**Background**

We clean and disinfect hospitals under contract, and build and maintain our own equipment. Wards now ask for air disinfection while patients and visitors are in the room. We need a self-driving robot that passes room air through a filter and enclosed UV-C lamps, and checks faces for fever with a camera on a lifting mast. Its body is to look like a soft, armless chair, as our other ward equipment does. It isn't for sitting on.

**Goals**

- Clean 100 m³/h of air, with no UV light reaching people.
- Drive at 1 m/s, climb 1:12 ramps and cross 5 mm door strips.
- Run three hours per charge at 180 W.
- Raise the camera by at least 175 mm.
- Stop before stairs, hold on a ramp without power, and still be pushable with a flat battery.
- Let one technician change battery, lamps and filter from behind.
- Offer a place at the back for wipes and gloves.

**Constraints**

- Turns on the spot within a 600 mm circle; at most 1.35 m high and 55 kg.
- Takes a 300 N hand leaning down on its seat. Two people can lift it.
- No powered part within reach presses a finger with more than 50 N.
- Wiped daily with hospital disinfectant.
- Uses our stock E12 filters (250 x 198 x 40 mm) and 18 W 2G11 lamps.
- Fits our docks: 25.6 V packs, two contacts one above the other, 18 mm apart, centred 94 mm above the floor, and an infrared beacon.
- 60 robots a year, at €8,000 each for parts and assembly, with at most €30,000 of tooling.

Our workshop cuts, bends, welds, machines, prints and assembles. Regular suppliers cast, mould, form plastics, wind springs, coat, and make circuit boards.

## Design

**A body that turns inside 600 mm**

The turning circle settles the plan. With the driven axle 150 mm behind the middle of a 534 mm body, the nose would sweep a radius of 267 + 150 = 417 mm, which is far too much. So I put the two driven wheels on the centre line, and make the body two half rounds of 247 mm radius with 40 mm between their centres. Its farthest point is then 267 mm from the turning centre.

From the floor up there are three storeys. Battery and drives stand on a 4 mm steel floor plate. Electronics lie on a 4 mm aluminium deck. The air unit stands on a 3 mm aluminium upper deck, and the chair-shaped covers close round it. Most of the steel sits low, where its weight helps stability, and most of the aluminium above.

**Keeping the tyres on the floor**

Two wheels alone don't hold a tall body level, so four casters stand near the corners. Six rigid feet would leave a driven wheel in the air on an uneven floor, so the driven wheels are sprung, with 10 mm of travel up and down.

Each wheel sits midway along a milled 6061 arm, whose pivot is 100 mm behind the axle and 68 mm above the floor. A coil spring pushes down on the arm's front end, 200 mm from the pivot. Fitted, it is 40 mm shorter than free: 40 x 0.89 N/mm = 36 N, or 71 N at the tyre. The weight of wheel and arm brings the tyre load to about 108 N.

Those springs alone resist heeling with only 3.56 N/mm x 411² / 2, about 5 N m a degree. Stiffer springs would take load off the casters. Instead one torsion bar is the pivot of both arms. At 9.96 mm diameter and 312 mm between pins it gives 80,000 x 966 / 312 = 248 N m a radian, which adds about 73 N m a degree. The wheels still rise together softly.

The trailing pivot also makes braking press the tyres down, by 0.68 of the braking force. Two 3 N m brakes on wheels of 75 mm radius give 80 N. That stops 45.5 kg from 1 m/s in under 0.29 m, or 0.39 m with 0.1 s of delay. It needs friction of 40 / (108 + 27) = 0.3. The front drop sensors look at the floor at least 470 mm ahead of the front casters, so 80 mm is left. Down a 1:12 ramp the brakes have only 43 N to spare, and 1 m/s would take over 0.5 m; there the robot keeps to 0.6 m/s and stops in about 0.26 m.

A 1:12 ramp asks 37 N, or 1.4 N m a wheel; the brakes hold 3. Speeding up there at 0.5 m/s² takes 60 N, or 2.2 N m a wheel, against 5 N m rated. Driving unloads the tyres to about 88 N, so the floor must offer 0.34. I buy complete hub servo wheels with brake and encoder: at 60 robots a year, our own gearbox would cost more than it saves. Spring-applied brakes would also lock a dead robot, so a steel lever from each one reaches out through the rear skirt and latches it off.

**Air past the lamps, light kept in**

The stock filter lies flat on the upper deck, in a chamber 202 mm wide and 165 mm high. Air enters by the front grilles and under the body's edge, cools the electronics, and rises through mat and filter. One baffle is open at the front and the next at the rear, so the air runs along both lamps and the light has no straight way out. A 120 mm fan on the chamber's lid blows it through a hood and out of slots in the blue front panel.

Chamber, baffles and hood are 5052 sheet, laser cut and bent, with silicone in the fixed seams. A tongue interlock breaks the lamps' supply as the chamber's door comes off. I estimate 120 m³/h at 270 Pa, from a fan that makes 360 Pa at most.

**A mast that yields to a finger**

The head lifts 200 mm beside the body, where a finger can get caught. A fine 2 mm screw would push harder and lock. I use an 8 mm lead on a 0.09 N m stepper. Without friction its full torque would push with 71 N, so the driver's current limit holds it to 0.055 N m: 2π x 0.055 / 0.008 = 43 N at most, and 26 N at a screw efficiency of 0.6. The screw runs back under a hand, and a stall reverses the motor. The mast weighs about 3.5 N, which the motor's detent holds. A 22 mm aluminium tube slides in two acetal bushes, and the acetal carriage's flat back runs along a flat rail, which keeps the head facing forward.

**Covers on a €30,000 tooling budget**

An injection mould for one large shell might cost €60,000. Over three years that is €330 a robot, and it breaks the tooling limit alone. So the large covers are 3 mm ABS, vacuum formed and routed. That asks for draft, generous radii and open undersides, hence the split into front shell, rear shell, bezel, column and service door. Small holders, the head and the rear niche are printed in PA12 without tools. Skirts are 1.5 mm steel, rolled and powder coated, because trolleys hit them.

Spacers, pillars and pins are turned from bar; arms, pivot seats and lift blocks are milled. Brackets, cross rails and battery tray are bent sheet. Computer, scanner, cameras, drivers, battery, casters, fan and safety relay are bought.

**Leads, assembly and service**

The body lifts off as one piece. It stands over four steel pins on the deck, and an M4 screw runs through each pillar and its pin: the base hangs on these when the robot is lifted, and set screws would only press on the pins. All leads between base and body go through two keyed plugs behind the service door. Motor leads leave through the hollow axles with slack for the arms. The head's lead is coiled inside the column.

The floor plate is built first: axle, spring rods, spacers, casters, tray. Then come the deck with its electronics, and the skirts. The body is built aside and lowered on. Battery, lamps and filter go in last from behind, as they will be changed later.

**Check against the brief**

- Turning circle: met, 534 mm; skids and bumper must stay inside the 600 mm. Height: met, 1,218 mm with the mast up.
- Mass: met by estimate, 45.5 of 55 kg, which leaves 9.5 kg for arch covers, skids and bumper; to be weighed with them.
- Speed: met where nobody is near, 127 rpm gives 1 m/s. Near people, down ramps and near stairs it keeps to 0.15 to 0.6 m/s; the buyer has yet to say whether that will do. Ramp: torque met; grip on wet floors to be tested.
- 5 mm strips: to be tested. With the load that driving adds, the front casters ask about 116 N from a standstill, which needs friction near 0.85, so it must take strips at a run, and back off first if it has stopped against one. Whether its slow speed near people is run enough is to be tested too.
- Three hours: met, 25.6 V x 30 Ah / 180 W = 4.3 h.
- Air flow and escaping UV light: to be tested.
- Camera lift: met, 200 mm. Finger force: to be tested at the mast, where the sum gives 29 N on the way down with its own weight, and 47 N without friction; missed at the tyres, which stand open in the skirt's arches and pull with 5 / 0.075 = 67 N at rated torque and 160 N at the peak of 12 N m. Bulged covers must close these arches to fingers, and also the way under the skirt's edge, 51 mm above the floor, yet clear the crest of a 1:12 ramp, which stands about 7 mm high between the casters. Their shape is to be worked out together with skids and bumper.
- Stopping before stairs: to be tested on wet floors; the sum holds down to friction of 0.3. Near the stairs on its map it keeps to 0.6 m/s, which takes 0.41 m even at 0.1. Holding on a ramp: brake torque met, 3 against 1.4 N m; nose up, the tyres also need friction of 18.5 / (108 - 13) = 0.2, to be tested on wet ramps. Pushing with a flat battery: met, by the two latching levers.
- 300 N down on the seat: it doesn't tip, since 35 N m at the front edge stands against 68 N m of weight. Strength at that edge is to be tested.
- Lifting by two: to be tested. The rear grip is meant for 230 N. The front one matches its depth of 22 mm and its height of 44 mm, since 13 mm would hold only the fingertips, and its roof bears up against two steel hooks on the upper deck. The base hangs on the four screws through its pins.
- Rear service, stock filter and lamps: met, the 156 mm battery passes a 164 mm hatch, and the 198 mm filter and both 2G11 lamps the chamber's 202 mm opening. Dock contacts: met, 18 mm apart, centred at 94 mm; finding the beacon is to be tested. Place for wipes: met, a niche 280 mm wide and up to 92 mm deep. Behind, skids and bumper must leave the battery door and the dock's way to the contacts free.
- Disinfectant on ABS: to be tested for stress cracks.
- Cost: not costed; parts and assembly must be priced against €8,000, and the forming tools against €30,000, before release. Formed covers, tool-free prints, bent sheet and bought wheels serve it.

Two weak spots remain. Sideways the robot goes over at 446 N x 0.2055 m, about 90 N m, so a 90 N push at 1 m height can tip it. From behind, 68 N does. Skids near the floor must widen its stance all round, yet clear the foot of a 1:12 ramp; their reach and height are to be worked out. And there is no bumper: sonars, scanner and depth camera must see every foot. It needs one that trips the safety relay and gives way, at less than 50 N on a finger, until the robot stands; how it is built and hung is to be worked out. The turning circle leaves that give at most 300 - 267 = 33 mm, so near people the robot keeps to 0.2 m/s, which takes 20 mm in 0.1 s of delay and 11 mm of braking. Down a 1:12 ramp that would take 41 mm, so near people there it keeps to 0.15 m/s, which takes 15 and 12 mm. On the level that leaves only 2 mm for the bumper itself, and at friction of 0.1 the braking alone takes 39 mm, so a lower speed must be worked out with it.

Not yet in the model that follows:

- Holding up release: arch covers, skids, bumper.
- Can wait for trials: the run at strips.

design.py (build123d, millimetres) builds the pieces and their assembly, and ends with product, the parts list, where each made piece names the folder of its shop programs. Its other words: bodies: what moves as one, the first standing still; joins: how the copies of a body hold; joints: a tree, each at 0 in the pose drawn; stops: copies that meet at the end of a range; couples: gears, screws, belts and cables; rolls: how it runs on the floor; springs: their two ends; cables: drawn only; order: each copy with the way it comes from, and how far; show: about six seconds of the product at work; along: threaded on before the wire is fixed; carries: the load of its use; yearly: how many are made in a year; spec: the ratings, loads, sizes and flows of such a product; drives: what moves each axis; tools: tool points with their payload; unit: two parts of one bought reducer or screw. Part 1 of 5:

FILE: design.py
"""Disinfection service robot: a differential-drive base, a UV-C air unit under a chair-shaped body, and a lifting camera mast."""

from collections import namedtuple
from functools import cache
from math import asin, copysign, cos, degrees, radians, sin, sqrt, tan

from build123d import *


UP, DOWN, FRONT, REAR, LEFT, RIGHT = (0, 0, 1), (0, 0, -1), (0, -1, 0), (0, 1, 0), (-1, 0, 0), (1, 0, 0)
ON, UNDER = (Align.CENTER, Align.CENTER, Align.MIN), (Align.CENTER, Align.CENTER, Align.MAX)
SIDES = (-1, 1)
PITCH = {3: 0.5, 4: 0.7, 5: 0.8, 6: 1.0, 8: 1.25, 10: 1.5}
CLEAR = {3: 3.4, 4: 4.5, 5: 5.5, 6: 6.6, 10: 10.5}
PILOT = {2.2: 1.7, 2.9: 2.3, 3.5: 2.8}
LEAD_IN = 0.5
EDGE_BREAK = 0.3  # on the cut edges of plates that a hand meets
SLIP = 0.04  # comes off a shaft that slides into its seat
GRIP = 0.04  # interference of a bush

# Body: two half rounds with a short straight between them, scooped at the sides
STRAIGHT = 20
BODY_R, BELLY_Z = 247, 340
LOBE_R, LOBE_Z, LOBE_Y, LOBE_SLOPE, LOBE_CORNER = 233, 153, 100, 22, 25
APRON_Z, TAIL_Z = 319, 255  # lower edge in front and behind
SIDE_X, DRAFT, SEAM_R = 178, 3, 100  # the sides draw in from a round at the seam
SCOOP_R, SCOOP_Z, SCOOP_ANGLE = 90, 347, 28
BACK_Y, BEND_R, SEAT_Z, SEAT_ANGLE = -63, 55, 598, 26
BROW_Z, BROW_R = 860, 110
RIDGE_Y, RIDGE_Z = -32, 998  # the top falls at 45 degrees to both sides of the ridge
CORNER_R, EDGE_R, NOSE_R, HEEL_R = 35, 9, 35, 25
WALL, SEAM, BOND = 3, 1, 0.2
BEZEL_DEPTH, BEZEL_DRAFT, BEZEL_TAB, TAB_REACH = 40, 3, (38, 16, 8), 11
FRONT_GRIP, REAR_GRIP, GRIP_ANGLE = (344, 44, 22, 5), (284, 44, 22, 5), 33  # lower edge, height, depth and the roof's slope
SPEAKER_X, SPEAKER_Z, SPEAKER_SLOT, SPEAKER_PITCH = -114, 437, (47, 5), 18
SPEAKER_ANGLE, SPEAKER_HOLDER, SPEAKER_SCREW = -27.5, (66, 48, 12), 27
MIC_Z, MIC_HOLE = 462, 3
SHELL_SCREW_Y, SHELL_SCREW_Z, SHELL_HOLE = 24.5, (480, 725), 5
BEZEL_SCREWS = ((-26, 920), (130, 762))  # y and z on each side
SHELL_CABLE_HOLE, SHELL_CABLE_D = (55, 598), 16  # under the column; open to the seam, so that the shell comes off the leads
HATCH_HALF, HATCH_TOP, HATCH_R = 148, 500, 12  # the service door for filter, lamps and fuses
HATCH_ANGLE, HATCH_SCREW_Z = 146.5, (360, 455)

# Blue panel
PANEL_HALF, PANEL_TOP, PANEL_R, PANEL_T = 154, 911, 229, 3
WINDOW_HALF, WINDOW_TOP, WINDOW_R = 144, 873, 221  # the shell's opening behind the panel
RIB_PITCH, RIBS, GROOVE_R, GROOVE_DEEP, GROOVE_TOP, SLOT_W = 17.5, 8, 4, 1, 846, 4
BACK_SLOTS = {  # groove: heights
    1: ((632, 705), (724, 759), (776, 829)),
    2: ((625, 671), (689, 735), (754, 788), (804, 830)),
    3: ((625, 648), (669, 721), (739, 775), (792, 830)),
    4: ((625, 669), (716, 728), (746, 800), (818, 842)),
    5: ((634, 680), (698, 769), (787, 842)),
    6: ((625, 637), (654, 706), (726, 780), (797, 833)),
    7: ((625, 674), (690, 740), (758, 814), (831, 842)),
    8: ((625, 660), (678, 689), (705, 714), (730, 751), (772, 842)),
}
SEAT_SLOTS = {  # groove: distances down the seat
    3: ((45, 81), (97, 140), (157, 187)),
    4: ((54, 83), (93, 124), (142, 181)),
    5: ((45, 78), (93, 107), (123, 167)),
    6: ((45, 88), (105, 136), (152, 165)),
    7: ((54, 92), (109, 152)),
    8: ((45, 58), (75, 106), (124, 136)),
}
CAMERA_Z, CAMERA, CAMERA_SCREW = 853, (90, 25, 25), 45  # RealSense D435 and its two M3 holes
CAMERA_PLUG = (16, 15, 10)  # depth of the USB-C socket in its end, and the window for the plug
SEAT_RIBS, SEAT_RIB_T, SEAT_RIB_Y = [s * k * RIB_PITCH for s in SIDES for k in (1.5, 4.5, 6.5)], 4, (-200, -103)  # under the seat, between its grooves
SEAT_PAD, SEAT_GAP, SEAT_WEB, SEAT_POSTS = 2, 1.7, 8, [(s * 3 * RIB_PITCH, -210) for s in SIDES]

# Rear: niche, screen and stop button
NICHE_HALF, NICHE_Y, NICHE_Z, NICHE_R, NICHE_LAP = 140, 175, 535, 30, 12
SCREEN_S, SCREEN, SCREEN_VIEW, SCREEN_SCREWS = 124, (316, 196, 14), (296, 168), (200, 212)  # 13.3 inch
SCREEN_BOSS, SCREEN_GLASS = 8, 2.5
STOP_BAR, STOP_BAR_T = (157, 16, 27, 22), 2  # half length, web above and below the button, flange
STOP_X, STOP_S, STOP_HOLE, STOP_NOTCH = 90, 256, 22.3, (3.2, 24.1)  # IEC 60947-5-1 panel hole with its key notch

# Column, mast and head
COLUMN_X, COLUMN_ROOT, COLUMN_Y, COLUMN_TOP, COLUMN_DRAFT = -240, -177.6, (-43, 63), 820, 3.5
COLUMN_STEP, COLUMN_BEVEL, COLUMN_EDGE = (-24, 752), (10, 15), 6
COLUMN_OPENING, SPOT_FACE = (-227, -15, 42), (9, 0.7)  # outer x, front and rear y; under the screws' heads
MAST_X, MAST_D, MAST_WALL, STROKE = -211, 22, 2, 200
HEAD, HEAD_Z, HEAD_R, HEAD_WALL, HEAD_LID = (55, 55, 150), 1068, 6, 2.5, 3.5
LENS_Z, LENS_D, HOOD, HEAD_LABEL = 99, 16, (40, 82, 130, 7), (40, 24, 56)
HEAD_SOCKET, HEAD_PIN_Z, HEAD_LEAD, HEAD_LEAD_D, HEAD_SCREW_X, HEAD_SCREW_Z = 36, 20, (-8, 18), 4, 21, (8, 142)
MODULE_Y, MODULE_SCREW = -10, 19
# The lift inside the column
RAIL_X, RAIL, RAIL_Z, RAIL_SCREW_Z = -181, (8, 40), (446, 812), (520, 640, 750)
MOUNT_Z, MOUNT_T, CARRIAGE_Z, BLOCK_Z, BLOCK_T = 446, 12, 672, (694, 790), 20
BLOCK_HALF, BLOCK_NOSE, BLOCK_ARM, BLOCK_SCREW = 18, 18, 12, 11
BUSH_OD, BUSH_FLANGE, BUSH_BARB = 26, (30, 2), 0.35
NEMA, NEMA_HOLES, NEMA_PILOT = (42, 22), 31, 22  # NEMA 17
LEAD, LEAD_D, LEAD_LENGTH, NUT_PCD, NUT_FLANGE = 8, 8, 250, 16, (22, 3.5)  # Tr8 x 8
TUBE_Z, TUBE_TOP = CARRIAGE_Z + 10, HEAD_Z + HEAD_SOCKET
LIFT_STOP, HOME_X, HOME_Z, HOME_T, HOME_SPACER = (14, CARRIAGE_Z - STROKE - 3.5), -197, 679, 6, 2  # the flag passes its sensor 1.6 off
LEAD_CLIP, CLIP_FOOT = (-193, 26, 530), 4  # holds the foot of the head's coiled lead

# Base
BASE_R, SKIRT_T, FLOOR_Z, FLOOR_T, DECK_Z, DECK_T, PLATE_R = 225, 1.5, 51, 4, 235, 4, 222
FLOOR_TOP, DECK_UNDER, SKIRT_IN = FLOOR_Z + FLOOR_T, DECK_Z - DECK_T, BASE_R - SKIRT_T
ARCH_R, ARCH_Z = 84, 78
SPACER_AF, SPACERS = 16, [(s * x, y) for s in SIDES for x, y in ((154, -127), (108, 28), (154, 127))]
BRACKET_W, BRACKET_T, BRACKET_FOOT, BRACKET_HOLE = 16, 2, 17, 10.5
TAB_HOLES, LOW_HOLES, POST_HOLES = (10,), (17,), (10, 85)  # screw heights above the foot
LOW_ANGLES, TAB_ANGLES, POST_ANGLES = (0, 30.5, -30.5, 149.5, -149.5), (65.5, -65.5, 114.5, -114.5, 170, -170), (71, -71, 109, -109)
TOP_ANGLES = (0, 147, -147)  # angles count from straight ahead
SONARS = ((-26, 147), (0, 147), (26, 147), (-150, 147), (180, 162), (150, 147))
SONAR_D, SONAR_PITCH, SONAR_SCREW, SONAR_HOLDER, SONAR_PINS = 16, 26, 87, (24, 98, 10), (16, 41)  # HC-SR04
# Three drop sensors look ahead from under the apron, and meet the floor 470 before the front casters and 120 outside the tyres;
# three look down through the floor plate, for backing onto the dock
DROP, DROP_SCREW, DROP_WINDOW = (38, 12, 9), 15, (22, 9)
AHEAD_ANGLES, AHEAD_R, AHEAD_Z, AHEAD_DIP, WEDGE, WEDGE_SCREW = (-30, 0, 30), 197, 313.5, 32, (13, 6), (8, 6.5)
ASTERN_ANGLES, ASTERN_R = (180, -123, 123), 206
CONTACT_Z, CONTACT_PITCH, CONTACT_BAR, CONTACT_PAD, CONTACT_SCREW, BAR_SCREW = 94, 18, (56, 8, 8), (64, 32), 10.5, 18
CONTACT_BLOCK, BAR_Z, BAR_SLEEVE, BAR_WASHER = (100, 36, 13), -2, 6, 1
SWITCH_ANGLE, SWITCH_Z = 137, 150  # the main switch
DOCK_ANGLE, DOCK_Z, DOCK_D = 167, 135, 12  # the dock's receiver on the right, the charge socket on the left
CASTER_ANGLES, CASTER_RING = (-37, 37, -143, 143), 190
CASTER_Z, CASTER_R, CASTER_TRAIL, CASTER_STEM, CASTER_ROOM = 72, 25, 20, (10, 18), 24
BRIDGE_T, BRIDGE_W, BRIDGE_HALF, BRIDGE_FOOT, BRIDGE_HOLES, BRIDGE_INSET = 3, 34, 26, 48, (82, 20), 5
# The battery slides in from behind, on a tray and under two straps
BATTERY, BATTERY_Z, BATTERY_PLAY, BATTERY_PAD = (156, 270, 130), 77, 0.8, 3
TRAY_HALF, TRAY_FOOT, TRAY_LENGTH, TRAY_HOLE, TRAY_HOLE_Y = 42, 62, 320, 54, (-135, 0, 135)
TRAY_NOTCH = (38, 16)  # over the torsion bar: from the middle, and wide
STRAP_Y, STRAP_W, STRAP_HOLE, BATTERY_STOP, STOP_HOLES = (-50, 70), 30, 92, (76, 22, 26), (52, 14)
BATTERY_HATCH, BATTERY_DOOR, COVER_R = (21.5, 74, 213), (26, 70, 219), 4  # half angle, lower and upper edge
DOOR_SLACK = 150  # how far the door comes away on its leads
BATTERY_DOOR_HOLES = [(s * 156.5, z) for s in SIDES for z in (95, 195)]
SCANNER_Y, SCANNER_D, SCANNER_PLATE, SCANNER_EARS, SCANNER_SCREW = -190, 70, (118, 36, 3), 51, 24
GRILLE_Y, GRILLE_X, GRILLE_T, GRILLE_WING, GRILLE_ANGLE = -167, (33, 145), 1, 72, 41
GRILLE_SLOT, GRILLE_SLOT_Z, WING_SLOTS, WING_HOLE = (3.5, 58), 276, (8, 22, 36), (55, 251, 12)
LEFT_SLOTS, RIGHT_SLOTS, GRILLE_FOOT, GRILLE_SCREWS = (94, 105, 116, 127, 138), (84, 95, 127, 138), (42, 136, 18), (48, 130)
GRILLE_NOTCH = (85, 10, 6)  # in the top edge, for a drop sensor's lead
BUTTON_X, BUTTON_Z, BUTTON_HOLE, PORT_X, PORT_Z, PORT = 66, 261, 19.2, 111, 258, (14, 17)
BUTTON_COLLAR, GRILLE_EYE = (30, 24, 1, 6), (-85, 274, 4)  # round the left button: outside, inside, floor and height; the small hole beside it

# Suspension and hub drives
WHEEL_R, TYRE_W, ARM_X, ARM_W, ARM_LENGTH, SWING = 75, 45, 168, 24, 100, 5.7
# The arms lead: they swing behind the axle, so that braking presses the tyres down. One torsion bar is their pivot, and both are pinned to it.
PIVOT_Z, TWIST = 68, 2.5  # the bar passes under the battery
ARM_OUTLINE = ((-12, -21), (29, -14), (55, -19), (105, -19), (165, 11), (214, 11), (214, 25), (150, 25), (128, 14), (50, 14), (20, 6), (-12, 6))
ARM_TOP, ARM_PIN = 14, (4, 22)
ARM_TAIL, SPRING_SEAT, ROD_SLOT = (11, 25), (21, 2), (18, 12)
WELL = (132, 78)  # the floor's cut-out for arm and wheel
PIVOT_D, PIVOT_BUSH, PIVOT_SEAT, PIVOT_SCREW, PIVOT_PLAY = 10, 12, (28, 40, 26), 12, 0.1
DOWEL, DOWEL_AT, DOWEL_SEATS = (4, 10), (9, 15), (3.98, 4.05)  # reamed tight in the pivot seat, and to slip in the floor plate
ROD_X, ROD_D, ROD_LENGTH, ROD_THREAD, ROD_FLATS = ARM_X - ARM_W / 2, 10, 140, 26, (7, 5)
SPRING_OD, SPRING_WIRE, SPRING_COILS, SPRING_FITTED, SPRING_FREE = 19, 1.6, 14, 75, 115
SPRING_Z = WHEEL_R + ARM_TAIL[1] - SPRING_SEAT[1]
CAP_FLANGE, CAP_SLEEVE, PAD = (24, 4), (15, 45), (22, 10)
BUMP, BUMP_Y, BUMP_Z, BUMP_STUD = (20, 15), -14, 101.4, 12  # a rubber buffer ends the arm's rise
# The bought hub wheel, along its axle, outward from the arm
AXLE_END, AXLE_D, AXLE_BORE, AXLE_THREAD, AXLE_FLAT = -37, 16, (8.2, -20), 13, (7, -12, 10)
AXLE_WASHER, AXLE_NUT, SET_SCREW = (30, 17, 3), (24, 8), 8
BRAKE, STATOR, JOURNAL = (84, 2, 14), (80, 23, 53), 25  # across, from and to
HUB_D, HUB_BACK, HUB_BORE, COVER_PCD, COVER_SCREWS = 104, 15, 30, 97, 6
HUB_FACE = HUB_BACK + TYRE_W
# The brake's hand release: a cam ring with a lug, which a detent keeps at either end of its throw, and a lever that reaches out through the rear skirt
CAM_D, CAM_Z, CAM_T, CAM_REACH, CAM_REST, CAM_THROW = 56, 8, 4, 71, 10, 12
LEVER_REACH, LEVER_W, LEVER_T, LEVER_HOLES, LEVER_SLOT, LEVER_SLOT_Z = (44, 195), 14, 3, (52, 64), (80, 10), 124

# Electronics bay and frame
UPPER_Z, UPPER_T, UPPER_R, UPPER_TAIL = 325, 3, 226, 200
# The body lifts off in one piece. Its pillars stand over four pins on the deck, and a screw runs through each pillar and its pin;
# it goes in on its key through the holes in the grilles' wings, and under the rear shell's edge.
PILLAR_X, PILLAR_Y, PILLAR_AF, POST_AF = GRILLE_X[1] + WING_HOLE[0] * cos(radians(GRILLE_ANGLE)), 70, 22, 14
PILLARS = [(s * PILLAR_X, k * PILLAR_Y) for s in SIDES for k in SIDES]
PILLAR_BORE, PILLAR_THREAD = (10, 22), 4
PIN_FOOT, PIN_D, PIN_HIGH, PIN_NOSE, PIN_THREAD = (17, 5), 9.8, 25, 1.5, 7.5
# Two hooks on the upper deck reach over the front grip's roof, and hold it when the robot is lifted
HOOK_AT, HOOK, HOOK_SCREW = (15, 218), (12, 22, 56), (7.5, 20)  # angle and radius; foot, reach and width; a screw's place behind the upright and to each side
# All leads between base and body go through two sockets in the upper deck, whose plugs hang behind the service door
SOCKET_AT, BODY_SOCKET, SOCKET_FLANGE, SOCKET_EAR = (135, 124), (20, 44, 12, 13), (24, 66, 2), 28  # wide, long, and how far it stands up and hangs down
BODY_PLUG, PLUG_NOSE, PLUG_LATCH = (24, 44, 30), (16, 40, 8), (10, 1.5, 0.6)
DECK_HOLES = {"left": (-103, 0), "right": (103, 0), "front": (0, -136), "rear": (-5, 128), "rear left": (-108, 135.5), "rear right": (108, 135.5)}
RISERS, GROMMET = {"left": (-140, 64), "right": (140, 64)}, (26, 22, 32)  # where the body's leads come down; panel hole, bore, lips
# Two posts between the upper deck and the chamber's lid carry the service door, and so the rear grip
DOOR_POST_T, DOOR_POST_FOOT, DOOR_POST_TAB, DOOR_POST_SCREW = 3, (124, 160, 192), (8, 12, 24), (132.5, (168, 184))
LID_WING = (123, 146, 112, 194)
POST_X, POST_HALF, POST_FLANGE, POST_TOP, POST_T, POST_FOOT = 173.7, 35, 22, 860, 4, (26, 26)
POST_SCREW, CROSS_Z, CROSS, CROSS_T, CROSS_SCREW, PLENUM_SCREW = (159, 16), (560, 815), (338, 44, 15), 2, (161, 9), 100
BOARD, BOARD_AT, BOARD_HOLES, BOARD_STAND = (170, 100, 1.6), (-80, -70), [(x, y) for x in (-80, 0, 80) for y in (-45, 45)], 10
BOARD_PLUGS = {  # JST XH, PH, VH and XA headers and MSTB headers, from the board's middle
    **{name: (x, -42) for name, x in (("sonar 1", -66), ("sonar 2", -51), ("sonar 3", -36), ("cliff 1", -23), ("cliff 2", -11), ("cliff 3", 11), ("cliff 4", 24),
                                      ("power", 36), ("computer", 48), ("wheels", 61))},
    **{name: (x, 42) for name, x in (("sonar 4", -66), ("sonar 5", -51), ("sonar 6", -36), ("cliff 5", -23), ("cliff 6", -11), ("dock", 11), ("battery", 24),
                                     ("fan", 44), ("lamps", 62))},
    **{name: (-77, y) for name, y in (("lift", 29), ("home", 15), ("filter", -15), ("imu", -29))},  # the module's USB plug goes in between them
    **{name: (77, y) for name, y in (("24 V", 26), ("logic", 10), ("stop", -4), ("door", -15), ("ballast", -26))},
    "trip": (-56, -22),
}

# Air unit
DUCT_X, DUCT_Y, DUCT_TOP, DUCT_T, DUCT_FLANGE, DUCT_SCREW = 101, (-105, 147), 490, 1.5, 20, 113
DUCT_MID, LID_TOP = sum(DUCT_Y) / 2, DUCT_TOP + DUCT_T
DUCT_SCREW_Y, DUCT_SCREW_Z, UNIT_Z = (DUCT_MID - 100, DUCT_MID, DUCT_MID + 100), (350, 465), 414
CLINCH = {3: (4.2, 6.3, 1.5), 4: (5.4, 7.9, 2)}  # self-clinching nuts: hole, body and its height
CLINCH_HOLE = CLINCH[4][0]
FILTER, FILTER_LOOP, PREFILTER_T, INTAKE = (198, 250, 40), (80, 4, 20), 5, (176, 226)
FILTER_TRAY_T, FILTER_TRAY_HIGH, FILTER_PLAY, FILTER_NOSE, GRID, GRID_BAR = 1, 13, 0.3, 3, (4, 5), 3  # mat and filter slide in together, in a tray with a grid
FILTER_Z = UPPER_Z + FILTER_TRAY_T + PREFILTER_T
FOAM, DOOR_GAP, DOOR_SEAL_HALF, LID_FLANGE = 3, 2, 108, 12  # filter gasket and door seal are squeezed from 3 to 2
DOOR_FLANGE, DOOR_EAR, SWITCH_Y, PRESSURE_TAP = 15, (136, 40), 118, 3
KEY_X, KEY_FOOT, KEY_BLADE, KEY_SCREW = 128, (34, 12, 4.5), (14, 2, 35), 12  # the interlock's tongue
BAFFLE, BAFFLE_LIP, BAFFLE_GAP, BAFFLE_Z, BAFFLE_SCREW = (207, 23.5), 10, 45, (396, 460), (55, 12)  # the lips lie 1.5 over the filter
LAMP_X, LAMP_Z, LAMP_LENGTH, SOCKET, SOCKET_SCREW, CLIP_Y = 50, 427, 217, (62, 26, 20), 26, 100  # 2G11
FAN_Y, FAN, FAN_HOLES, FAN_BORE = -40, (120, 38), 105, 116  # 120 mm fan frame, with four 4.5 holes right through
PLENUM_HALF, PLENUM_TOP, PLENUM_FRONT, LID_R = 148, 876, -190, 234
PLENUM_GAP, SEAL_W, SQUEEZE, NOSE_WALL_R = 3.5, 8, 1.5, 230  # foam closes the gap to the shell
TRIM_GRIP, TRIM_FROM = 8, -182  # the seal's channel straddles the plenum's edge
PLENUM_SEAM, PLENUM_RELIEF = 0.5, 3 * DUCT_T  # the roof lies between the sides in closed corners, with a relief where the bends meet
PLENUM_HOLES, SMALL_GROMMET = ((92, CAMERA_Z), (92, 512)), (20, 5, 24)  # a plug passes the hole, and a split grommet shuts it round the lead


def at(x, y, z, way=UP, x_way=None):
    """A place whose z axis points along way."""
    return Location(Plane((x, y, z), x_dir=x_way or (REAR if abs(way[0]) > 0.9 else RIGHT), z_dir=way))


def on_rim(angle, r, z):
    """A place on the round of base or body: z outward, y up."""
    a = radians(angle)
    return at(r * sin(a), -r * cos(a) + (-STRAIGHT if abs(angle) < 90 else STRAIGHT), z, (sin(a), -cos(a), 0), (cos(a), sin(a), 0))


def on_battery_door(angle, z):
    half, low, high = BATTERY_DOOR
    return abs(angle) > 180 - half and low < z < high


def on_skirt(angle, z, depth=0.0):
    """A place on the skirt, or on the battery door where that lies over it: z outward."""
    return on_rim(angle, BASE_R + SKIRT_T * on_battery_door(angle, z) - depth, z)


def on_side(side, y, z, depth=0.0):
    """A place on the body's flat side: z outward."""
    a = radians(DRAFT)
    return at(side * (SIDE_X - (abs(y) - SEAM_R * tan(a / 2)) * tan(a)), y, z, (side * cos(a), copysign(sin(a), y), 0), UP) * Pos(Z=-depth)


def on_slope(x, s, depth=0.0):
    """A place on the rear slope, s down from the ridge: z outward, y down the slope."""
    return Pos(0, RIDGE_Y, RIDGE_Z) * Rot(X=-45) * Pos(x, s, -depth)


def on_axle(side, along=0.0):
    """A place on a wheel's axis: z outward, x up."""
    return at(side * (ARM_X + along), 0, WHEEL_R, (side, 0, 0), UP)


def on_column(z, depth=0.0):
    """A screw's place in the column's drafted rear wall."""
    x = RAIL_X - RAIL[0] - BLOCK_ARM / 2
    return at(x, COLUMN_Y[1] + (x - COLUMN_X) * tan(radians(COLUMN_DRAFT)) - depth, z, REAR)


def grid(across, along):
    return [(i * across / 2, j * along / 2) for i in SIDES for j in SIDES]


# Bought electrical units: their place, case and sockets; each has two screw ears
Unit = namedtuple("Unit", "place size sockets")
COMPUTER = Unit(at(0, POST_HALF, 690, REAR), (130, 105, 42), {name: (24 * (k % 5 - 2), 40 * (k // 5) - 20) for k, name in enumerate(
    ("antenna", "head", "mic", "camera", "screen", "12 V", "board", "speaker", "scanner", "port"))})  # on the plenum's back, its sockets open to the rear
DRIVER = Unit(Pos(95, -70, DECK_Z), (134, 90, 31), {"left": (-50, 10), "right": (20, -10), "signal": (-50, -30), "24 V": (-25, 30), "brakes": (-5, 30), "torque off": (-50, 32)})
REGULATOR = Unit(Pos(70, 75, DECK_Z), (100, 70, 32), {"in": (24, 22), "out": (-36, 22), "safety": (-36, 0)})
CONVERTER = Unit(Pos(-105, 78, DECK_Z), (64, 74, 32), {"in": (18, 24), "out": (18, -24), "screen": (18, 0)})
SAFETY = Unit(Pos(-78, 176, DECK_Z), (72, 46, 38), {name: (14 * (k % 5) - 28, 24 * (k // 5) - 12) for k, name in enumerate(
    ("trip", "status", "reset", "torque off", "button", "24 V", "mirror 2", "coil 2", "mirror 1", "coil 1"))})
CONTACTOR = Unit(Pos(2, 192, DECK_Z) * Rot(Z=90), (66, 46, 40),
                 {"in": (24, -12), "aux in": (8, -12), "aux 1": (-8, -12), "out": (-24, -12), "coil": (24, 12), "mirror": (8, 12), "aux 2": (-8, 12), "aux 3": (-24, 12)})
SECOND_CONTACTOR = CONTACTOR._replace(place=Pos(-28, 70, DECK_Z) * Rot(Z=90))
PRECHARGE = Unit(Pos(160, 22, DECK_Z), (56, 36, 20), {"in": (-16, 8), "out": (16, -8)})
FUSES = Unit(Pos(72, 178, DECK_Z), (66, 48, 30), {"in": (-22, 13), "drives": (22, 13), "12 V": (0, -13), "logic": (-22, -13), "aux": (22, -13)})
IMU = Unit(Pos(0, 8, DECK_Z), (36, 30, 14), {"signal": (0, 0)})
BALLAST = Unit(at(DUCT_X + DUCT_T, DUCT_MID, UNIT_Z, RIGHT), (104, 40, 22), {"24 V": (25, 9), "fault": (10, -9), "lamp 1": (-38, 9), "lamp 2": (-38, -9)})
STEPPER_DRIVER = Unit(at(-DUCT_X - DUCT_T, DUCT_MID, UNIT_Z, LEFT), (104, 40, 20), {"signal": (10, 9), "motor": (25, -9), "24 V": (-10, 9)})
DOOR_SWITCH = Unit(at(DUCT_X + DUCT_T, SWITCH_Y, UNIT_Z, RIGHT), (28, 44, 34), {"out": (0, 14), "signal": (0, 0), "in": (0, -14)})
FILTER_SWITCH = Unit(at(-DUCT_X - DUCT_T, 2 * DUCT_MID - SWITCH_Y, UNIT_Z, LEFT), (28, 44, 20), {"signal": (0, 0)})
DECK_UNITS = (DRIVER, REGULATOR, CONVERTER, SAFETY, CONTACTOR, SECOND_CONTACTOR, PRECHARGE, FUSES, IMU)
EAR, EAR_T, SOCKET_H = 5, 2, 5


def ears(unit):
    return [unit.place * Pos(s * (unit.size[0] / 2 + EAR), 0, EAR_T) for s in SIDES]


# Where the fittings stand
SONAR_PLACES = [on_skirt(angle, z, SKIRT_T) for angle, z in SONARS]
LOW_PLACES, TAB_PLACES, POST_PLACES = ([on_rim(a, SKIRT_IN - 0.2, FLOOR_TOP) for a in angles] for angles in (LOW_ANGLES, TAB_ANGLES, POST_ANGLES))
TOP_PLACES = [on_rim(a, SKIRT_IN - 0.2, DECK_UNDER) * Rot(Z=180) for a in TOP_ANGLES]
CONTACT_PLACE = on_skirt(180, CONTACT_Z, SKIRT_T)
SWITCH_PLACE = on_skirt(SWITCH_ANGLE, SWITCH_Z)
CHARGE_PLACE, DOCK_PLACE = (on_skirt(s * DOCK_ANGLE, DOCK_Z) for s in SIDES)
WEDGE_PLACES = [on_rim(a, AHEAD_R, AHEAD_Z) for a in AHEAD_ANGLES]
AHEAD_PLACES = [p * Rot(X=AHEAD_DIP) for p in WEDGE_PLACES]  # a sensor's back, z along its beam
ASTERN_PLACES = [on_rim(a, ASTERN_R, FLOOR_TOP + DROP[2]) * Rot(X=90) for a in ASTERN_ANGLES]
SPEAKER_PLACE = on_rim(SPEAKER_ANGLE, BODY_R - WALL - BOND, SPEAKER_Z)
HOOK_PLACES = [on_rim(s * HOOK_AT[0], HOOK_AT[1], UPPER_Z) for s in SIDES]
HEAD_PLACE = Pos(MAST_X, 0, HEAD_Z)
PIVOT_X = ARM_X - ARM_W - 1 - PIVOT_PLAY  # the seat's face, behind a bush flange
RAIL_FACE = RAIL_X - RAIL[0]
PANEL_FACE = BACK_Y - BOND - PANEL_T
SCREEN_PLACE, CAMERA_PLACE = on_slope(0, SCREEN_S, WALL), at(0, PANEL_FACE, CAMERA_Z, FRONT)
BAFFLE_PLACES = [Pos(0, DUCT_MID, z) * Rot(Z=turn) for z, turn in zip(BAFFLE_Z, (0, 180))]
DUCT_PLACES = [Pos(0, DUCT_MID, UPPER_Z) * Rot(Z=turn) * Pos(X=DUCT_X) for turn in (180, 0)]
POST_AT = [Rot(Z=turn) * Pos(POST_X, 0, UPPER_Z) for turn in (180, 0)]
ARM_PLACES = [Pos(s * ROD_X, ARM_LENGTH, WHEEL_R) * Rot(Z=180) for s in SIDES]
ARM_PIN_PLACES = [Pos(s * ROD_X, ARM_LENGTH, PIVOT_Z) for s in SIDES]
PIVOT_PLACES = [at(s * PIVOT_X, ARM_LENGTH, PIVOT_Z, UP, (s, 0, 0)) for s in SIDES]
DOWEL_PLACES = [p * at(k * DOWEL_AT[0] - PIVOT_SEAT[0] / 2, k * DOWEL_AT[1], FLOOR_TOP - PIVOT_Z, DOWN) for p in PIVOT_PLACES for k in SIDES]
CAM_PLACES = [at(s * (ARM_X + CAM_Z), 0, WHEEL_R, (s, 0, 0), (0, cos(radians(CAM_REST)), sin(radians(CAM_REST)))) for s in SIDES]
LEVER_ANGLES = [s * (180 - degrees(asin((ARM_X + CAM_Z - LEVER_T / 2) / (BASE_R - SKIRT_T / 2)))) for s in SIDES]
PILLAR_FOOT = DECK_Z + PIN_FOOT[1]
PILLAR_PLACES = [Pos(x, y, PILLAR_FOOT) * Rot(Z=180 * (y < 0)) for x, y in PILLARS]
BODY_SOCKETS = {hand: Pos(s * SOCKET_AT[0], SOCKET_AT[1], UPPER_Z) for hand, s in zip(RISERS, SIDES)}
DOOR_POST_PLACES = [Pos(Z=(UPPER_Z + DUCT_TOP) / 2) * Rot(Y=turn) for turn in (180, 0)]
BUMPS = [(s * ROD_X, BUMP_Y) for s in SIDES]
BRIDGE_PLACES = [on_rim(a, CASTER_RING, FLOOR_TOP) * Rot(X=-90) for a in CASTER_ANGLES]
CASTER_PLACES = [Pos(p.position.X, p.position.Y, CASTER_Z) for p in BRIDGE_PLACES]
BATTERY_STOPS = [Rot(Z=turn) * Pos(0, BATTERY[1] / 2 + BATTERY_PAD, BATTERY_Z) for turn in (180, 0)]
BUTTON_PLACES = [at(s * BUTTON_X, GRILLE_Y, BUTTON_Z, FRONT) for s in SIDES]
PORT_PLACE, STOP_PLACE = at(PORT_X, GRILLE_Y, PORT_Z, FRONT), on_slope(STOP_X, STOP_S)
ON_FOOT = at(0, BRACKET_T, -BRACKET_HOLE, (0, 1, 0))

# Screws: the middle of the face that each bears on, z away from the work
SKIRT_HOLES = sorted(
    [(a, FLOOR_TOP + h) for angles, holes in ((LOW_ANGLES, LOW_HOLES), (TAB_ANGLES, TAB_HOLES), (POST_ANGLES, POST_HOLES)) for a in angles for h in holes]
    + [(a, DECK_UNDER - TAB_HOLES[0]) for a in TOP_ANGLES], key=lambda hole: abs(hole[0]))
SONAR_HOLES = [(a, z + s * SONAR_SCREW / 2) for a, z in SONARS for s in SIDES]
CONTACT_HOLES = [(s * (180 - CONTACT_SCREW), CONTACT_Z) for s in SIDES]
SKIRT_SCREWS = [on_rim(a, BASE_R, z) for a, z in SKIRT_HOLES]
HOLDER_SCREWS = [on_skirt(*hole) for hole in SONAR_HOLES + CONTACT_HOLES]
BATTERY_DOOR_SCREWS = [on_skirt(*hole) for hole in BATTERY_DOOR_HOLES]
BATTERY_DOOR_NUTS = [p * at(0, 0, -2 * SKIRT_T, DOWN) for p in BATTERY_DOOR_SCREWS]
AHEAD_SCREWS = [p * Pos(s * DROP_SCREW, 0, DROP[2]) for p in AHEAD_PLACES for s in SIDES]
ASTERN_SCREWS = [p * at(s * DROP_SCREW, 0, 0, DOWN) for p in ASTERN_PLACES for s in SIDES]
WEDGE_SCREWS = [p * at(s * WEDGE_SCREW[0], UPPER_Z - AHEAD_Z, -WEDGE_SCREW[1], (0, 1, 0)) for p in WEDGE_PLACES for s in SIDES]
SONAR_SCREWS = [p * at(s * SONAR_PINS[0] / 2, s * SONAR_PINS[1] / 2, -SONAR_HOLDER[2] - 1.6, DOWN) for p in SONAR_PLACES for s in SIDES]
BAR_SCREWS = [CONTACT_PLACE * at(x, y, -CONTACT_BLOCK[2] - BAR_WASHER, DOWN) for x, y in grid(2 * BAR_SCREW, CONTACT_PITCH)]
FOOT_SCREWS = [p * ON_FOOT for p in LOW_PLACES + TAB_PLACES + POST_PLACES]
TAB_SCREWS = [p * ON_FOOT for p in TOP_PLACES]
FLOOR_BOLTS = [at(x, y, FLOOR_Z, DOWN) for x, y in SPACERS + [(s * ROD_X, -ARM_LENGTH) for s in SIDES]
               + [(s * (PIVOT_X - PIVOT_SEAT[0] / 2), ARM_LENGTH + k * PIVOT_SCREW) for s in SIDES for k in SIDES]]
DECK_BOLTS = [at(x, y, DECK_Z) for x, y in SPACERS]
PILLAR_BOLTS = [at(x, y, DECK_UNDER, DOWN) for x, y in PILLARS]
UPPER_BOLTS = [at(x, y, UPPER_Z) for x, y in PILLARS]
BUMP_BOLTS = [at(x, y, DECK_Z) for x, y in BUMPS]
SEAT_BOLTS = [at(x, y, z, way) for z, way in ((UPPER_Z - UPPER_T, DOWN), (LID_TOP, UP)) for x, y in SEAT_POSTS]
BRIDGE_HOLE_AT = [Pos(x, y + BRIDGE_INSET, BRIDGE_T) for x, y in grid(*BRIDGE_HOLES)]
BRIDGE_SCREWS = [p * hole for p in BRIDGE_PLACES for hole in BRIDGE_HOLE_AT]
TRAY_SCREWS = [at(s * TRAY_HOLE, y, FLOOR_TOP + BRACKET_T) for s in SIDES for y in TRAY_HOLE_Y]
BATTERY_SCREWS = [p * Pos(s * STOP_HOLES[0] / 2, STOP_HOLES[1], BRACKET_T) for p in BATTERY_STOPS for s in SIDES]
TRAY_NUTS = [p * at(0, 0, -2 * BRACKET_T, DOWN) for p in BATTERY_SCREWS]
STRAP_SCREWS = [at(s * STRAP_HOLE, y, FLOOR_TOP + BRACKET_T) for y in STRAP_Y for s in SIDES]
RIM_HOLES = [Rot(Z=360 * k / COVER_SCREWS) * Pos(COVER_PCD / 2, 0, HUB_FACE) for k in range(COVER_SCREWS)]
COVER_BOLTS = [on_axle(s) * p for s in SIDES for p in RIM_HOLES]
COMPUTER_NUTS = [p * at(0, 0, -EAR_T - DUCT_T, DOWN) for p in ears(COMPUTER)]
UNIT_SCREWS = [p for unit in DECK_UNITS for p in ears(unit)]
STANDS = [Pos(BOARD_AT[0] + x, BOARD_AT[1] + y, DECK_Z) for x, y in BOARD_HOLES]
BOARD_SCREWS = [p * Pos(Z=BOARD_STAND + BOARD[2]) for p in STANDS]
GRILLE_BOLTS = [at(s * x, GRILLE_Y + GRILLE_FOOT[2] - 6, DECK_Z + GRILLE_T) for s in SIDES for x in GRILLE_SCREWS]
PLATE_SCREWS = [at(s * SCANNER_EARS, SCANNER_Y, DECK_Z + SCANNER_PLATE[2]) for s in SIDES]
SCANNER_SCREWS = [at(s * SCANNER_SCREW, SCANNER_Y, DECK_Z, DOWN) for s in SIDES]
POST_BOLTS = [at(x, y, UPPER_Z - UPPER_T, DOWN) for x, y in grid(2 * POST_SCREW[0], 2 * POST_SCREW[1])]
CROSS_BOLTS = [at(x, POST_HALF + CROSS_T, z + dz, REAR) for z in CROSS_Z for x, dz in grid(2 * CROSS_SCREW[0], 2 * CROSS_SCREW[1])]
PLENUM_SCREWS = [at(s * PLENUM_SCREW, POST_HALF + CROSS_T, z, REAR) for z in CROSS_Z for s in SIDES]
DUCT_FOOT_SCREWS = [at(s * DUCT_SCREW, y, UPPER_Z - UPPER_T, DOWN) for s in SIDES for y in DUCT_SCREW_Y]
LID_SCREWS = [at(s * DUCT_SCREW, y, LID_TOP) for s in SIDES for y in DUCT_SCREW_Y]
WALL_SCREWS = [at(s * DUCT_SCREW, DUCT_Y[0] - DUCT_T, z, FRONT) for s in SIDES for z in DUCT_SCREW_Z]
DOOR_FACE = DUCT_Y[1] + DOOR_GAP + DUCT_T
DOOR_SCREWS = [at(s * DUCT_SCREW, DOOR_FACE, z, REAR) for s in SIDES for z in DUCT_SCREW_Z]
BAFFLE_SCREWS = [at(s * (DUCT_X + DUCT_T), DUCT_MID + k * BAFFLE_SCREW[0], z - BAFFLE_SCREW[1], (s, 0, 0)) for z in BAFFLE_Z for s in SIDES for k in SIDES]
SOCKET_SCREWS = [at(s * LAMP_X + k * SOCKET_SCREW, DUCT_Y[0] - DUCT_T, LAMP_Z, FRONT) for s in SIDES for k in SIDES]
CLIP_SCREWS = [at(s * LAMP_X + k * 12, CLIP_Y, BAFFLE_Z[0] - DUCT_T, DOWN) for s in SIDES for k in SIDES]
DUCT_UNIT_SCREWS = ears(BALLAST) + ears(STEPPER_DRIVER) + ears(DOOR_SWITCH) + ears(FILTER_SWITCH)
KEY_PLACE = at(KEY_X, DOOR_FACE - DUCT_T, UNIT_Z, FRONT, UP)
KEY_SCREWS = [KEY_PLACE * at(s * KEY_SCREW, 0, -DUCT_T, DOWN) for s in SIDES]
FAN_SCREWS = [at(x, FAN_Y + y, LID_TOP + FAN[1]) for x, y in grid(FAN_HOLES, FAN_HOLES)]
FAN_NUTS = [at(x, FAN_Y + y, DUCT_TOP, DOWN) for x, y in grid(FAN_HOLES, FAN_HOLES)]
RAIL_WASHER = 1
RAIL_BOLTS = [at(-POST_X + POST_T + RAIL_WASHER, 0, z, RIGHT) for z in RAIL_SCREW_Z]
LIFT_BLOCK_Z = (MOUNT_Z + MOUNT_T / 2, *(z + BLOCK_T / 2 for z in BLOCK_Z))
BLOCK_SCREWS = [at(RAIL_X, s * BLOCK_SCREW, z, RIGHT) for z in LIFT_BLOCK_Z for s in SIDES]
MOTOR_SCREWS = [at(MAST_X + x, y, MOUNT_Z + MOUNT_T) for x, y in grid(NEMA_HOLES, NEMA_HOLES)]
NUT_SCREWS = [at(MAST_X, s * NUT_PCD / 2, CARRIAGE_Z - NUT_FLANGE[1], DOWN) for s in SIDES]
COLUMN_SCREWS = [on_column(z, SPOT_FACE[1]) for z in LIFT_BLOCK_Z]
SHELL_SCREWS = [on_side(s, k * SHELL_SCREW_Y, z) for k in SIDES for s in SIDES for z in SHELL_SCREW_Z]
BEZEL_BOLTS = [on_side(s, y, z) for s in SIDES for y, z in BEZEL_SCREWS]
SCREEN_BOLTS = [on_slope(x, SCREEN_S + s, WALL + SCREEN_BOSS + 2) * Rot(X=180) for x, s in grid(*SCREEN_SCREWS)]
CAMERA_SCREWS = [at(s * CAMERA_SCREW / 2, PANEL_FACE + CAMERA[2] + PANEL_T, CAMERA_Z, REAR) for s in SIDES]
SPEAKER_SCREWS = [SPEAKER_PLACE * at(s * SPEAKER_SCREW, 0, -SPEAKER_HOLDER[2] - 2, DOWN) for s in SIDES]
HEAD_SCREWS = [HEAD_PLACE * at(s * HEAD_SCREW_X, HEAD[1] / 2, z, REAR) for s in SIDES for z in HEAD_SCREW_Z]
MODULE_SCREWS = [HEAD_PLACE * at(s * MODULE_SCREW, MODULE_Y + 2, LENS_Z, REAR) for s in SIDES]
TUBE_SCREWS = [at(MAST_X, BLOCK_HALF, TUBE_Z + 5, REAR), HEAD_PLACE * at(0, MAST_D / 2 + 4, HEAD_PIN_Z, REAR)]
FLAG_SCREWS = [at(HOME_X, BLOCK_HALF, HOME_Z, REAR)]
HOME_HOLES = [at(RAIL_X - RAIL[0] / 2, RAIL[1] / 2, HOME_Z + s * 6, REAR) for s in SIDES]
HOME_SCREWS = [p * Pos(Z=HOME_SPACER + HOME_T) for p in HOME_HOLES]
LEAD_CLIP_PLACE = at(RAIL_X - RAIL[0] / 2, RAIL[1] / 2, LEAD_CLIP[2], REAR)
STOP_SCREWS = [at(RAIL_FACE, *LIFT_STOP, LEFT)]
SET_SCREWS = [on_axle(s, AXLE_FLAT[1]) * at(AXLE_FLAT[0] + SET_SCREW, 0, 0, RIGHT) for s in SIDES]
LEVER_SCREWS = [p * at(r, 0, -LEVER_T, DOWN) for p in CAM_PLACES for r in LEVER_HOLES]
PILLAR_SCREWS = [p * at(0, PILLAR_AF / 2, WING_HOLE[1] - PILLAR_FOOT, REAR) for p in PILLAR_PLACES]
HOOK_SCREWS = [p * at(k * HOOK_SCREW[1], BRACKET_T, -HOOK_SCREW[0], (0, 1, 0)) for p in HOOK_PLACES for k in SIDES]
BODY_SOCKET_SCREWS = [p * Pos(0, s * SOCKET_EAR, SOCKET_FLANGE[2]) for p in BODY_SOCKETS.values() for s in SIDES]
DOOR_POST_SCREWS = [at(s * DOOR_POST_SCREW[0], y, z, way) for z, way in ((UPPER_Z - UPPER_T, DOWN), (LID_TOP, UP)) for s in SIDES for y in DOOR_POST_SCREW[1]]
HATCH_SCREWS = [on_rim(s * HATCH_ANGLE, BODY_R, z) for s in SIDES for z in HATCH_SCREW_Z]
DOOR_POST_NUTS = [p * at(0, 0, -over - DOOR_POST_T, DOWN) for screws, over in (
    (DOOR_POST_SCREWS[:4], UPPER_T), (DOOR_POST_SCREWS[4:], DUCT_T), (HATCH_SCREWS, WALL + BOND)) for p in screws]
CLINCH_NUTS = [p * Pos(Z=-2 * DUCT_T - gap) * Rot(X=180) for screws, gap in ((WALL_SCREWS, 0), (DOOR_SCREWS, DOOR_GAP)) for p in screws]
BRACKETS = {"Skirt bracket": (LOW_PLACES, LOW_HOLES), "Skirt tab": (TAB_PLACES + TOP_PLACES, TAB_HOLES), "Arch post": (POST_PLACES, POST_HOLES)}
SKIRT_NUTS = [(f"{name}-{k}", p * at(0, h, -BRACKET_T, DOWN)) for name, (places, heights) in BRACKETS.items() for k, p in enumerate(places, 1) for h in heights]


# ---------------------------------------------------------------- features


def holes(d, depth, places):
    """Round holes that go in against the z axis of each place."""
    with Locations(*places):
        Cylinder(d / 2, depth, align=UNDER, mode=Mode.SUBTRACT)


def through(d, places, reach=12):
    """Holes through a wall that lies within reach of each place."""
    with Locations(*places):
        Cylinder(d / 2, 2 * reach, mode=Mode.SUBTRACT)


def tapped(d, depth, places):
    """Blind threads with three pitches of tapping hole under them."""
    holes(d, depth, places)
    holes(round(d - PITCH[d], 1), depth + 3 * PITCH[d], places)


def lead_in(d, places):
    with Locations(*places):
        Cone(d / 2, d / 2 + LEAD_IN, LEAD_IN, align=UNDER, mode=Mode.SUBTRACT)


def plan(places):
    return [(p.position.X, p.position.Y) for p in places]


def seen_from(origin, places):
    return [origin.inverse() * p for p in places]


def corners_at(sketch, points):
    return [sketch.vertices().sort_by_distance((*p, 0))[0] for p in points]


def turned(profile):
    """A solid of revolution about z from (radius, z) points."""
    with BuildPart() as part:
        with BuildSketch(Plane.XZ):
            Polygon(*profile, align=None)
        revolve(axis=Axis.Z)
    return part.part


def ring(outside, bore, length):
    return turned([(bore / 2, 0), (outside / 2, 0), (outside / 2, length), (bore / 2, length)])


def bent(path, t):
    """The section of a strip that lies to the left of path, with bends of one thickness' inside radius."""
    points = [Vector(p) for p in path]
    ways = [(b - a).normalized() for a, b in zip(points, points[1:])]
    lefts = [Vector(-w.Y, w.X) for w in ways]
    mitres = [lefts[0], *((a + b) / (1 + a.dot(b)) for a, b in zip(lefts, lefts[1:])), lefts[-1]]
    others = [p + m * t for p, m in zip(points, mitres)]
    with BuildSketch() as section:
        Polygon(*[(p.X, p.Y) for p in points + others[::-1]], align=None)
        for k in range(1, len(points) - 1):
            inside, outside = (others[k], points[k]) if ways[k - 1].cross(ways[k]).Z > 0 else (points[k], others[k])
            fillet(corners_at(section, [(outside.X, outside.Y)]), 2 * t)
            fillet(corners_at(section, [(inside.X, inside.Y)]), t)
    return section.sketch


def creases(part):
    """The edges at which two faces meet at an angle."""
    faces = {}
    for face in part.faces():
        for edge in face.edges():
            faces.setdefault(edge, []).append(face)
    return [e for e, f in faces.items() if len(f) == 2 and e.length > 0.01 and f[0].normal_at(e @ 0.5).dot(f[1].normal_at(e @ 0.5)) < 0.95]


# ---------------------------------------------------------------- the body's skin; w is the depth under its outer face


def barrel(w):
    """The round of the body, drawn in toward the lobes."""
    rise, draw = BELLY_Z - LOBE_Z, BODY_R - LOBE_R
    r, low, high = (rise**2 + draw**2) / (2 * draw) - w, LOBE_Z - 40 - w, RIDGE_Z + 150
    foot = (BODY_R - w - r + sqrt(r * r - (BELLY_Z - low) ** 2), low)
    with BuildPart() as part:
        with BuildSketch(Plane(at(0, -STRAIGHT, 0, FRONT)).rotated((0, 0, -DRAFT))) as section:
            with BuildLine():
                Polyline(foot, (0, low), (0, high), (BODY_R - w, high), (BODY_R - w, BELLY_Z))
                TangentArc((BODY_R - w, BELLY_Z), foot, tangent=(0, -1))
            make_face()
        revolve(axis=Axis((0, -STRAIGHT, 0), DOWN), revolution_arc=90 - DRAFT)
        extrude(section.sketch, amount=-2 * STRAIGHT)
        with Locations((0, 0, low)):
            Box(2 * STRAIGHT, 4 * STRAIGHT, high - low, align=ON)
        split(bisect_by=Plane.XZ)
        mirror(about=Plane.YZ)
        mirror(about=Plane.XZ)
        fillet([e for e in part.edges() if abs((e @ 0.5).Y) < 0.01 and abs((e @ 0.5).X) > SIDE_X and low < (e @ 0.5).Z < high - 1], SEAM_R - w)
    return part.part


@cache
def chair(w):
    """Side view of all that lies behind seat, bend, backrest and brow."""
    a, b, r = radians(SEAT_ANGLE), radians(55), BEND_R + w
    centre = Vector(BACK_Y - BEND_R, SEAT_Z + BEND_R * tan(radians(45) - a / 2))
    bend = centre + Vector(sin(a), -cos(a)) * r
    nose = bend - Vector(cos(a), sin(a)) * (220 + w)
    brow = Vector(BACK_Y - BROW_R, BROW_Z) + Vector(cos(b), sin(b)) * (BROW_R + w)
    with BuildSketch() as view:
        with BuildLine():
            Line(nose, bend)
            RadiusArc(bend, centre + Vector(r, 0), -r)
            Line(centre + Vector(r, 0), (BACK_Y + w, BROW_Z))
            RadiusArc((BACK_Y + w, BROW_Z), brow, -(BROW_R + w))
            Polyline(brow, (brow.X, 1200), (300, 1200), (300, 50), (nose.X, 50), nose)
        make_face()
    return view.sketch

@cache
def scoop(w):
    """Front view of what the right side's scoop takes away."""
    a = radians(SCOOP_ANGLE)
    centre = Vector(SIDE_X + SCOOP_R, SCOOP_Z + (BODY_R - SIDE_X) * tan(a) + SCOOP_R * tan(radians(45) - a / 2))
    floor = centre - Vector(sin(a), cos(a)) * (SCOOP_R + w)
    lip = floor + Vector(cos(a), -sin(a)) * 90
    with BuildSketch() as view:
        with BuildLine():
            Polyline((SIDE_X - w, centre.Y), (SIDE_X - w, 1200), (lip.X, 1200), lip, floor)
            RadiusArc(floor, (SIDE_X - w, centre.Y), SCOOP_R + w)
        make_face()
    return view.sketch


def drafted_scoop(w):
    with BuildPart() as part:
        revolve(Plane.XZ * scoop(w), axis=Axis((SIDE_X - SEAM_R, 0, 0), DOWN), revolution_arc=DRAFT)
        extrude(min(part.faces().filter_by(GeomType.PLANE), key=lambda f: f.normal_at().Y), amount=300)
        mirror(about=Plane.XZ)
    return part.part


def grip_recess(w, low, high, deep, slope):
    """The long recess in the apron: a gently sloping roof and a steep floor."""
    floor, mouth, half = BODY_R - deep - w, BODY_R + 10, GRIP_ANGLE + 57.3 * w / BODY_R
    roof = lambda r: low + high + (r - BODY_R) * tan(radians(slope)) + w / cos(radians(slope))
    sill = lambda r: low - (r - BODY_R) - w * sqrt(2)
    axis = Axis((0, -STRAIGHT, 0), UP)
    with BuildPart() as part:
        with BuildSketch(Plane(axis.position, x_dir=(-sin(radians(half)), -cos(radians(half)), 0), z_dir=(-cos(radians(half)), sin(radians(half)), 0))):
            Polygon((floor, sill(floor)), (mouth, sill(mouth)), (mouth, roof(mouth)), (floor, roof(floor)), align=None)
        revolve(axis=axis, revolution_arc=2 * half)
        fillet([e for e in part.edges().filter_by(GeomType.LINE) if abs((e @ 0).X - (e @ 1).X) > 1], 7 + w)
        fillet([e for e in creases(part.part) if (e @ 0.5 - Vector(0, -STRAIGHT, (e @ 0.5).Z)).length < floor + 1], 4 + w)
    return part.part


@cache
def skin(w, ridge=0):
    """The whole body as one solid. ridge carries the front slope on by so much."""
    with BuildPart() as part:
        add(barrel(w))
        with BuildSketch(Plane.YZ):
            add(chair(w))
            with Locations((RIDGE_Y + ridge, RIDGE_Z + ridge - w * sqrt(2))):
                Rectangle(1500, 1500, rotation=-135, align=Align.MIN, mode=Mode.INTERSECT)
        extrude(amount=300, both=True, mode=Mode.INTERSECT)
        add(drafted_scoop(w), mode=Mode.SUBTRACT)
        add(drafted_scoop(w), rotation=(0, 0, 180), mode=Mode.SUBTRACT)
        for way, r in ((-1, NOSE_R), (1, HEEL_R)):
            fillet([e for e in creases(part.part) if abs((e @ 0.5).X) < PANEL_HALF and (e @ 0.5).Z > BELLY_Z and way * (e @ 0.5).Y > NICHE_Y], r - w)
        on_top = lambda p: abs(p.Z - p.Y - RIDGE_Z + RIDGE_Y + w * sqrt(2)) < 0.1
        fillet([e for e in creases(part.part) if abs((e @ 0.5).X) > PANEL_HALF and on_top(e @ 0.5)], CORNER_R - w)
        fillet([e for e in creases(part.part) if (e @ 0.5).Z > LOBE_Z], EDGE_R - w)
        add(grip_recess(w, *FRONT_GRIP), mode=Mode.SUBTRACT)
        add(grip_recess(w, *REAR_GRIP), rotation=(0, 0, 180), mode=Mode.SUBTRACT)
        fillet([e for e in creases(part.part) if (e @ 0.5).Z > LOBE_Z], WALL + 3 - w)
    return part.part


@cache
def hull():
    with BuildPart() as part:
        add(skin(0))
        add(skin(WALL), mode=Mode.SUBTRACT)
    return part.part


def lower_edge(way, high):
    """Side view of the cut-away between the lobes, toward way (-1 in front)."""
    top = (way * (LOBE_Y + (high - LOBE_Z) * tan(radians(LOBE_SLOPE))), high)
    with BuildSketch() as view:
        Polygon((-way * 10, LOBE_Z), (way * LOBE_Y, LOBE_Z), top, (way * 300, high), (way * 300, 50), (-way * 10, 50), align=None)
        fillet(corners_at(view, [(way * LOBE_Y, LOBE_Z), top]), LOBE_CORNER)
    return view.sketch


WINDOW_PLANE = Plane((0, 0, 0), x_dir=RIGHT, z_dir=(0, -1, 1))
BEZEL_SEAM = Plane(on_slope(0, 0, BEZEL_DEPTH))
ON_SEAM = BEZEL_SEAM.location.inverse()


def panel_window():
    """The opening behind the blue panel, seen square to the front slope."""
    on_seat = lambda x: (x, ((y := -STRAIGHT - sqrt(WINDOW_R**2 - x * x)) + SEAT_Z + (y - BACK_Y) * tan(radians(SEAT_ANGLE))) / sqrt(2))
    top = (BACK_Y + WALL + WINDOW_TOP) / sqrt(2)
    with BuildSketch() as view:
        with BuildLine():
            Polyline(on_seat(WINDOW_HALF), (WINDOW_HALF, top), (-WINDOW_HALF, top), on_seat(-WINDOW_HALF))
            ThreePointArc(on_seat(-WINDOW_HALF), on_seat(0), on_seat(WINDOW_HALF))
        make_face()
        fillet(view.vertices(), 10)
    return view.sketch


def speaker_slots():
    with BuildSketch() as view:
        with Locations(*[(SPEAKER_X, SPEAKER_Z + s * SPEAKER_PITCH / 2) for s in SIDES]):
            SlotOverall(*SPEAKER_SLOT)
    return view.sketch


def niche_room(grow):
    """The niche's hollow, grown all round."""
    with BuildPart() as part:
        with Locations((0, NICHE_Y - grow, NICHE_Z - grow)):
            Box(2 * (NICHE_HALF + grow), 150, 400, align=(Align.CENTER, Align.MIN, Align.MIN))
        fillet([e for e in part.edges() if (e @ 0.5).Y < NICHE_Y + 100 and (e @ 0.5).Z < NICHE_Z + 300], NICHE_R + grow)
    return part.part


def shell_holes(way):
    """Screw holes of the front (-1) or rear shell, as (side, y, z, diameter)."""
    screws = [(way * SHELL_SCREW_Y, z) for z in SHELL_SCREW_Z] + [(y, z) for y, z in BEZEL_SCREWS if y * way > 0]
    spacers = [(-1, 0, z, 14) for z in RAIL_SCREW_Z]
    return [(s, y, z, SHELL_HOLE) for s in SIDES for y, z in screws] + spacers


def shell(way, high):
    with BuildPart() as part:
        add(hull())
        split(bisect_by=Plane((0, way * SEAM / 2, 0), z_dir=(0, way, 0)))
        split(bisect_by=BEZEL_SEAM.offset(-SEAM), keep=Keep.BOTTOM)
        extrude(Plane.YZ * lower_edge(way, high), amount=300, both=True, mode=Mode.SUBTRACT)
        for side, y, z, d in shell_holes(way):
            through(d, [at(side * SIDE_X, y, z, RIGHT)])
    return part.part


def make_front_shell():
    with BuildPart() as part:
        add(shell(-1, APRON_Z))
        extrude(WINDOW_PLANE.offset(SEAT_Z * 0.7) * panel_window(), amount=300, mode=Mode.SUBTRACT)
        extrude(Plane.XZ.offset(200) * speaker_slots(), amount=100, mode=Mode.SUBTRACT)
        through(MIC_HOLE, [on_rim(0, BODY_R, MIC_Z)])
    return part.part


def cable_slot():
    """Side view of the way for the column's leads."""
    with BuildSketch() as view:
        with Locations((SHELL_CABLE_HOLE[0] + SHELL_CABLE_D / 2, SHELL_CABLE_HOLE[1])):
            SlotOverall(SHELL_CABLE_HOLE[0] + 1.5 * SHELL_CABLE_D, SHELL_CABLE_D, align=(Align.MAX, Align.CENTER))
    return view.sketch


def hatch_outline(inset):
    """Rear view of the service door's opening, which runs out at the shell's lower edge."""
    with BuildSketch() as view:
        with Locations((0, HATCH_TOP - inset)):
            Rectangle(2 * (HATCH_HALF - inset), HATCH_TOP - TAIL_Z + 4 - inset, align=(Align.CENTER, Align.MAX))
        fillet(view.vertices().group_by(Axis.Y)[-1], HATCH_R - inset)
    return view.sketch


def make_rear_shell():
    with BuildPart() as part:
        add(shell(1, TAIL_Z))
        add(niche_room(WALL + SEAM / 2), mode=Mode.SUBTRACT)
        extrude(Plane.XZ * hatch_outline(0), amount=-300, mode=Mode.SUBTRACT)
        extrude(Plane.YZ * cable_slot(), amount=-300, mode=Mode.SUBTRACT)
    return part.part


def make_service_door():
    with BuildPart() as part:
        extrude(Plane.XZ * hatch_outline(SEAM), amount=-300)
        add(hull(), mode=Mode.INTERSECT)
        split(bisect_by=Plane.XY.offset(TAIL_Z))
        through(SHELL_HOLE, HATCH_SCREWS)
    return part.part


def stop_notch(play=0.0):
    """The outline of the stop button's key, from the middle of its hole down the slope."""
    wide, reach = STOP_NOTCH[0] - 2 * play, STOP_NOTCH[1] - STOP_HOLE / 2 - play
    with BuildSketch() as notch:
        with Locations((0, reach / 2)):
            SlotOverall(reach, wide, rotation=90)
    return notch.sketch


def make_stop_bar():
    """An angle bonded across the bezel: it takes the blow on the stop button out to the side walls."""
    half, above, below, flange = STOP_BAR
    with BuildPart() as part:
        extrude(Plane.YZ * bent([(below, -flange), (below, 0), (-above, 0)], STOP_BAR_T), amount=half, both=True)
        through(STOP_HOLE, [Pos(X=STOP_X)], 3)
        extrude(Pos(X=STOP_X) * stop_notch(), amount=3, both=True, mode=Mode.SUBTRACT)
    return part.part
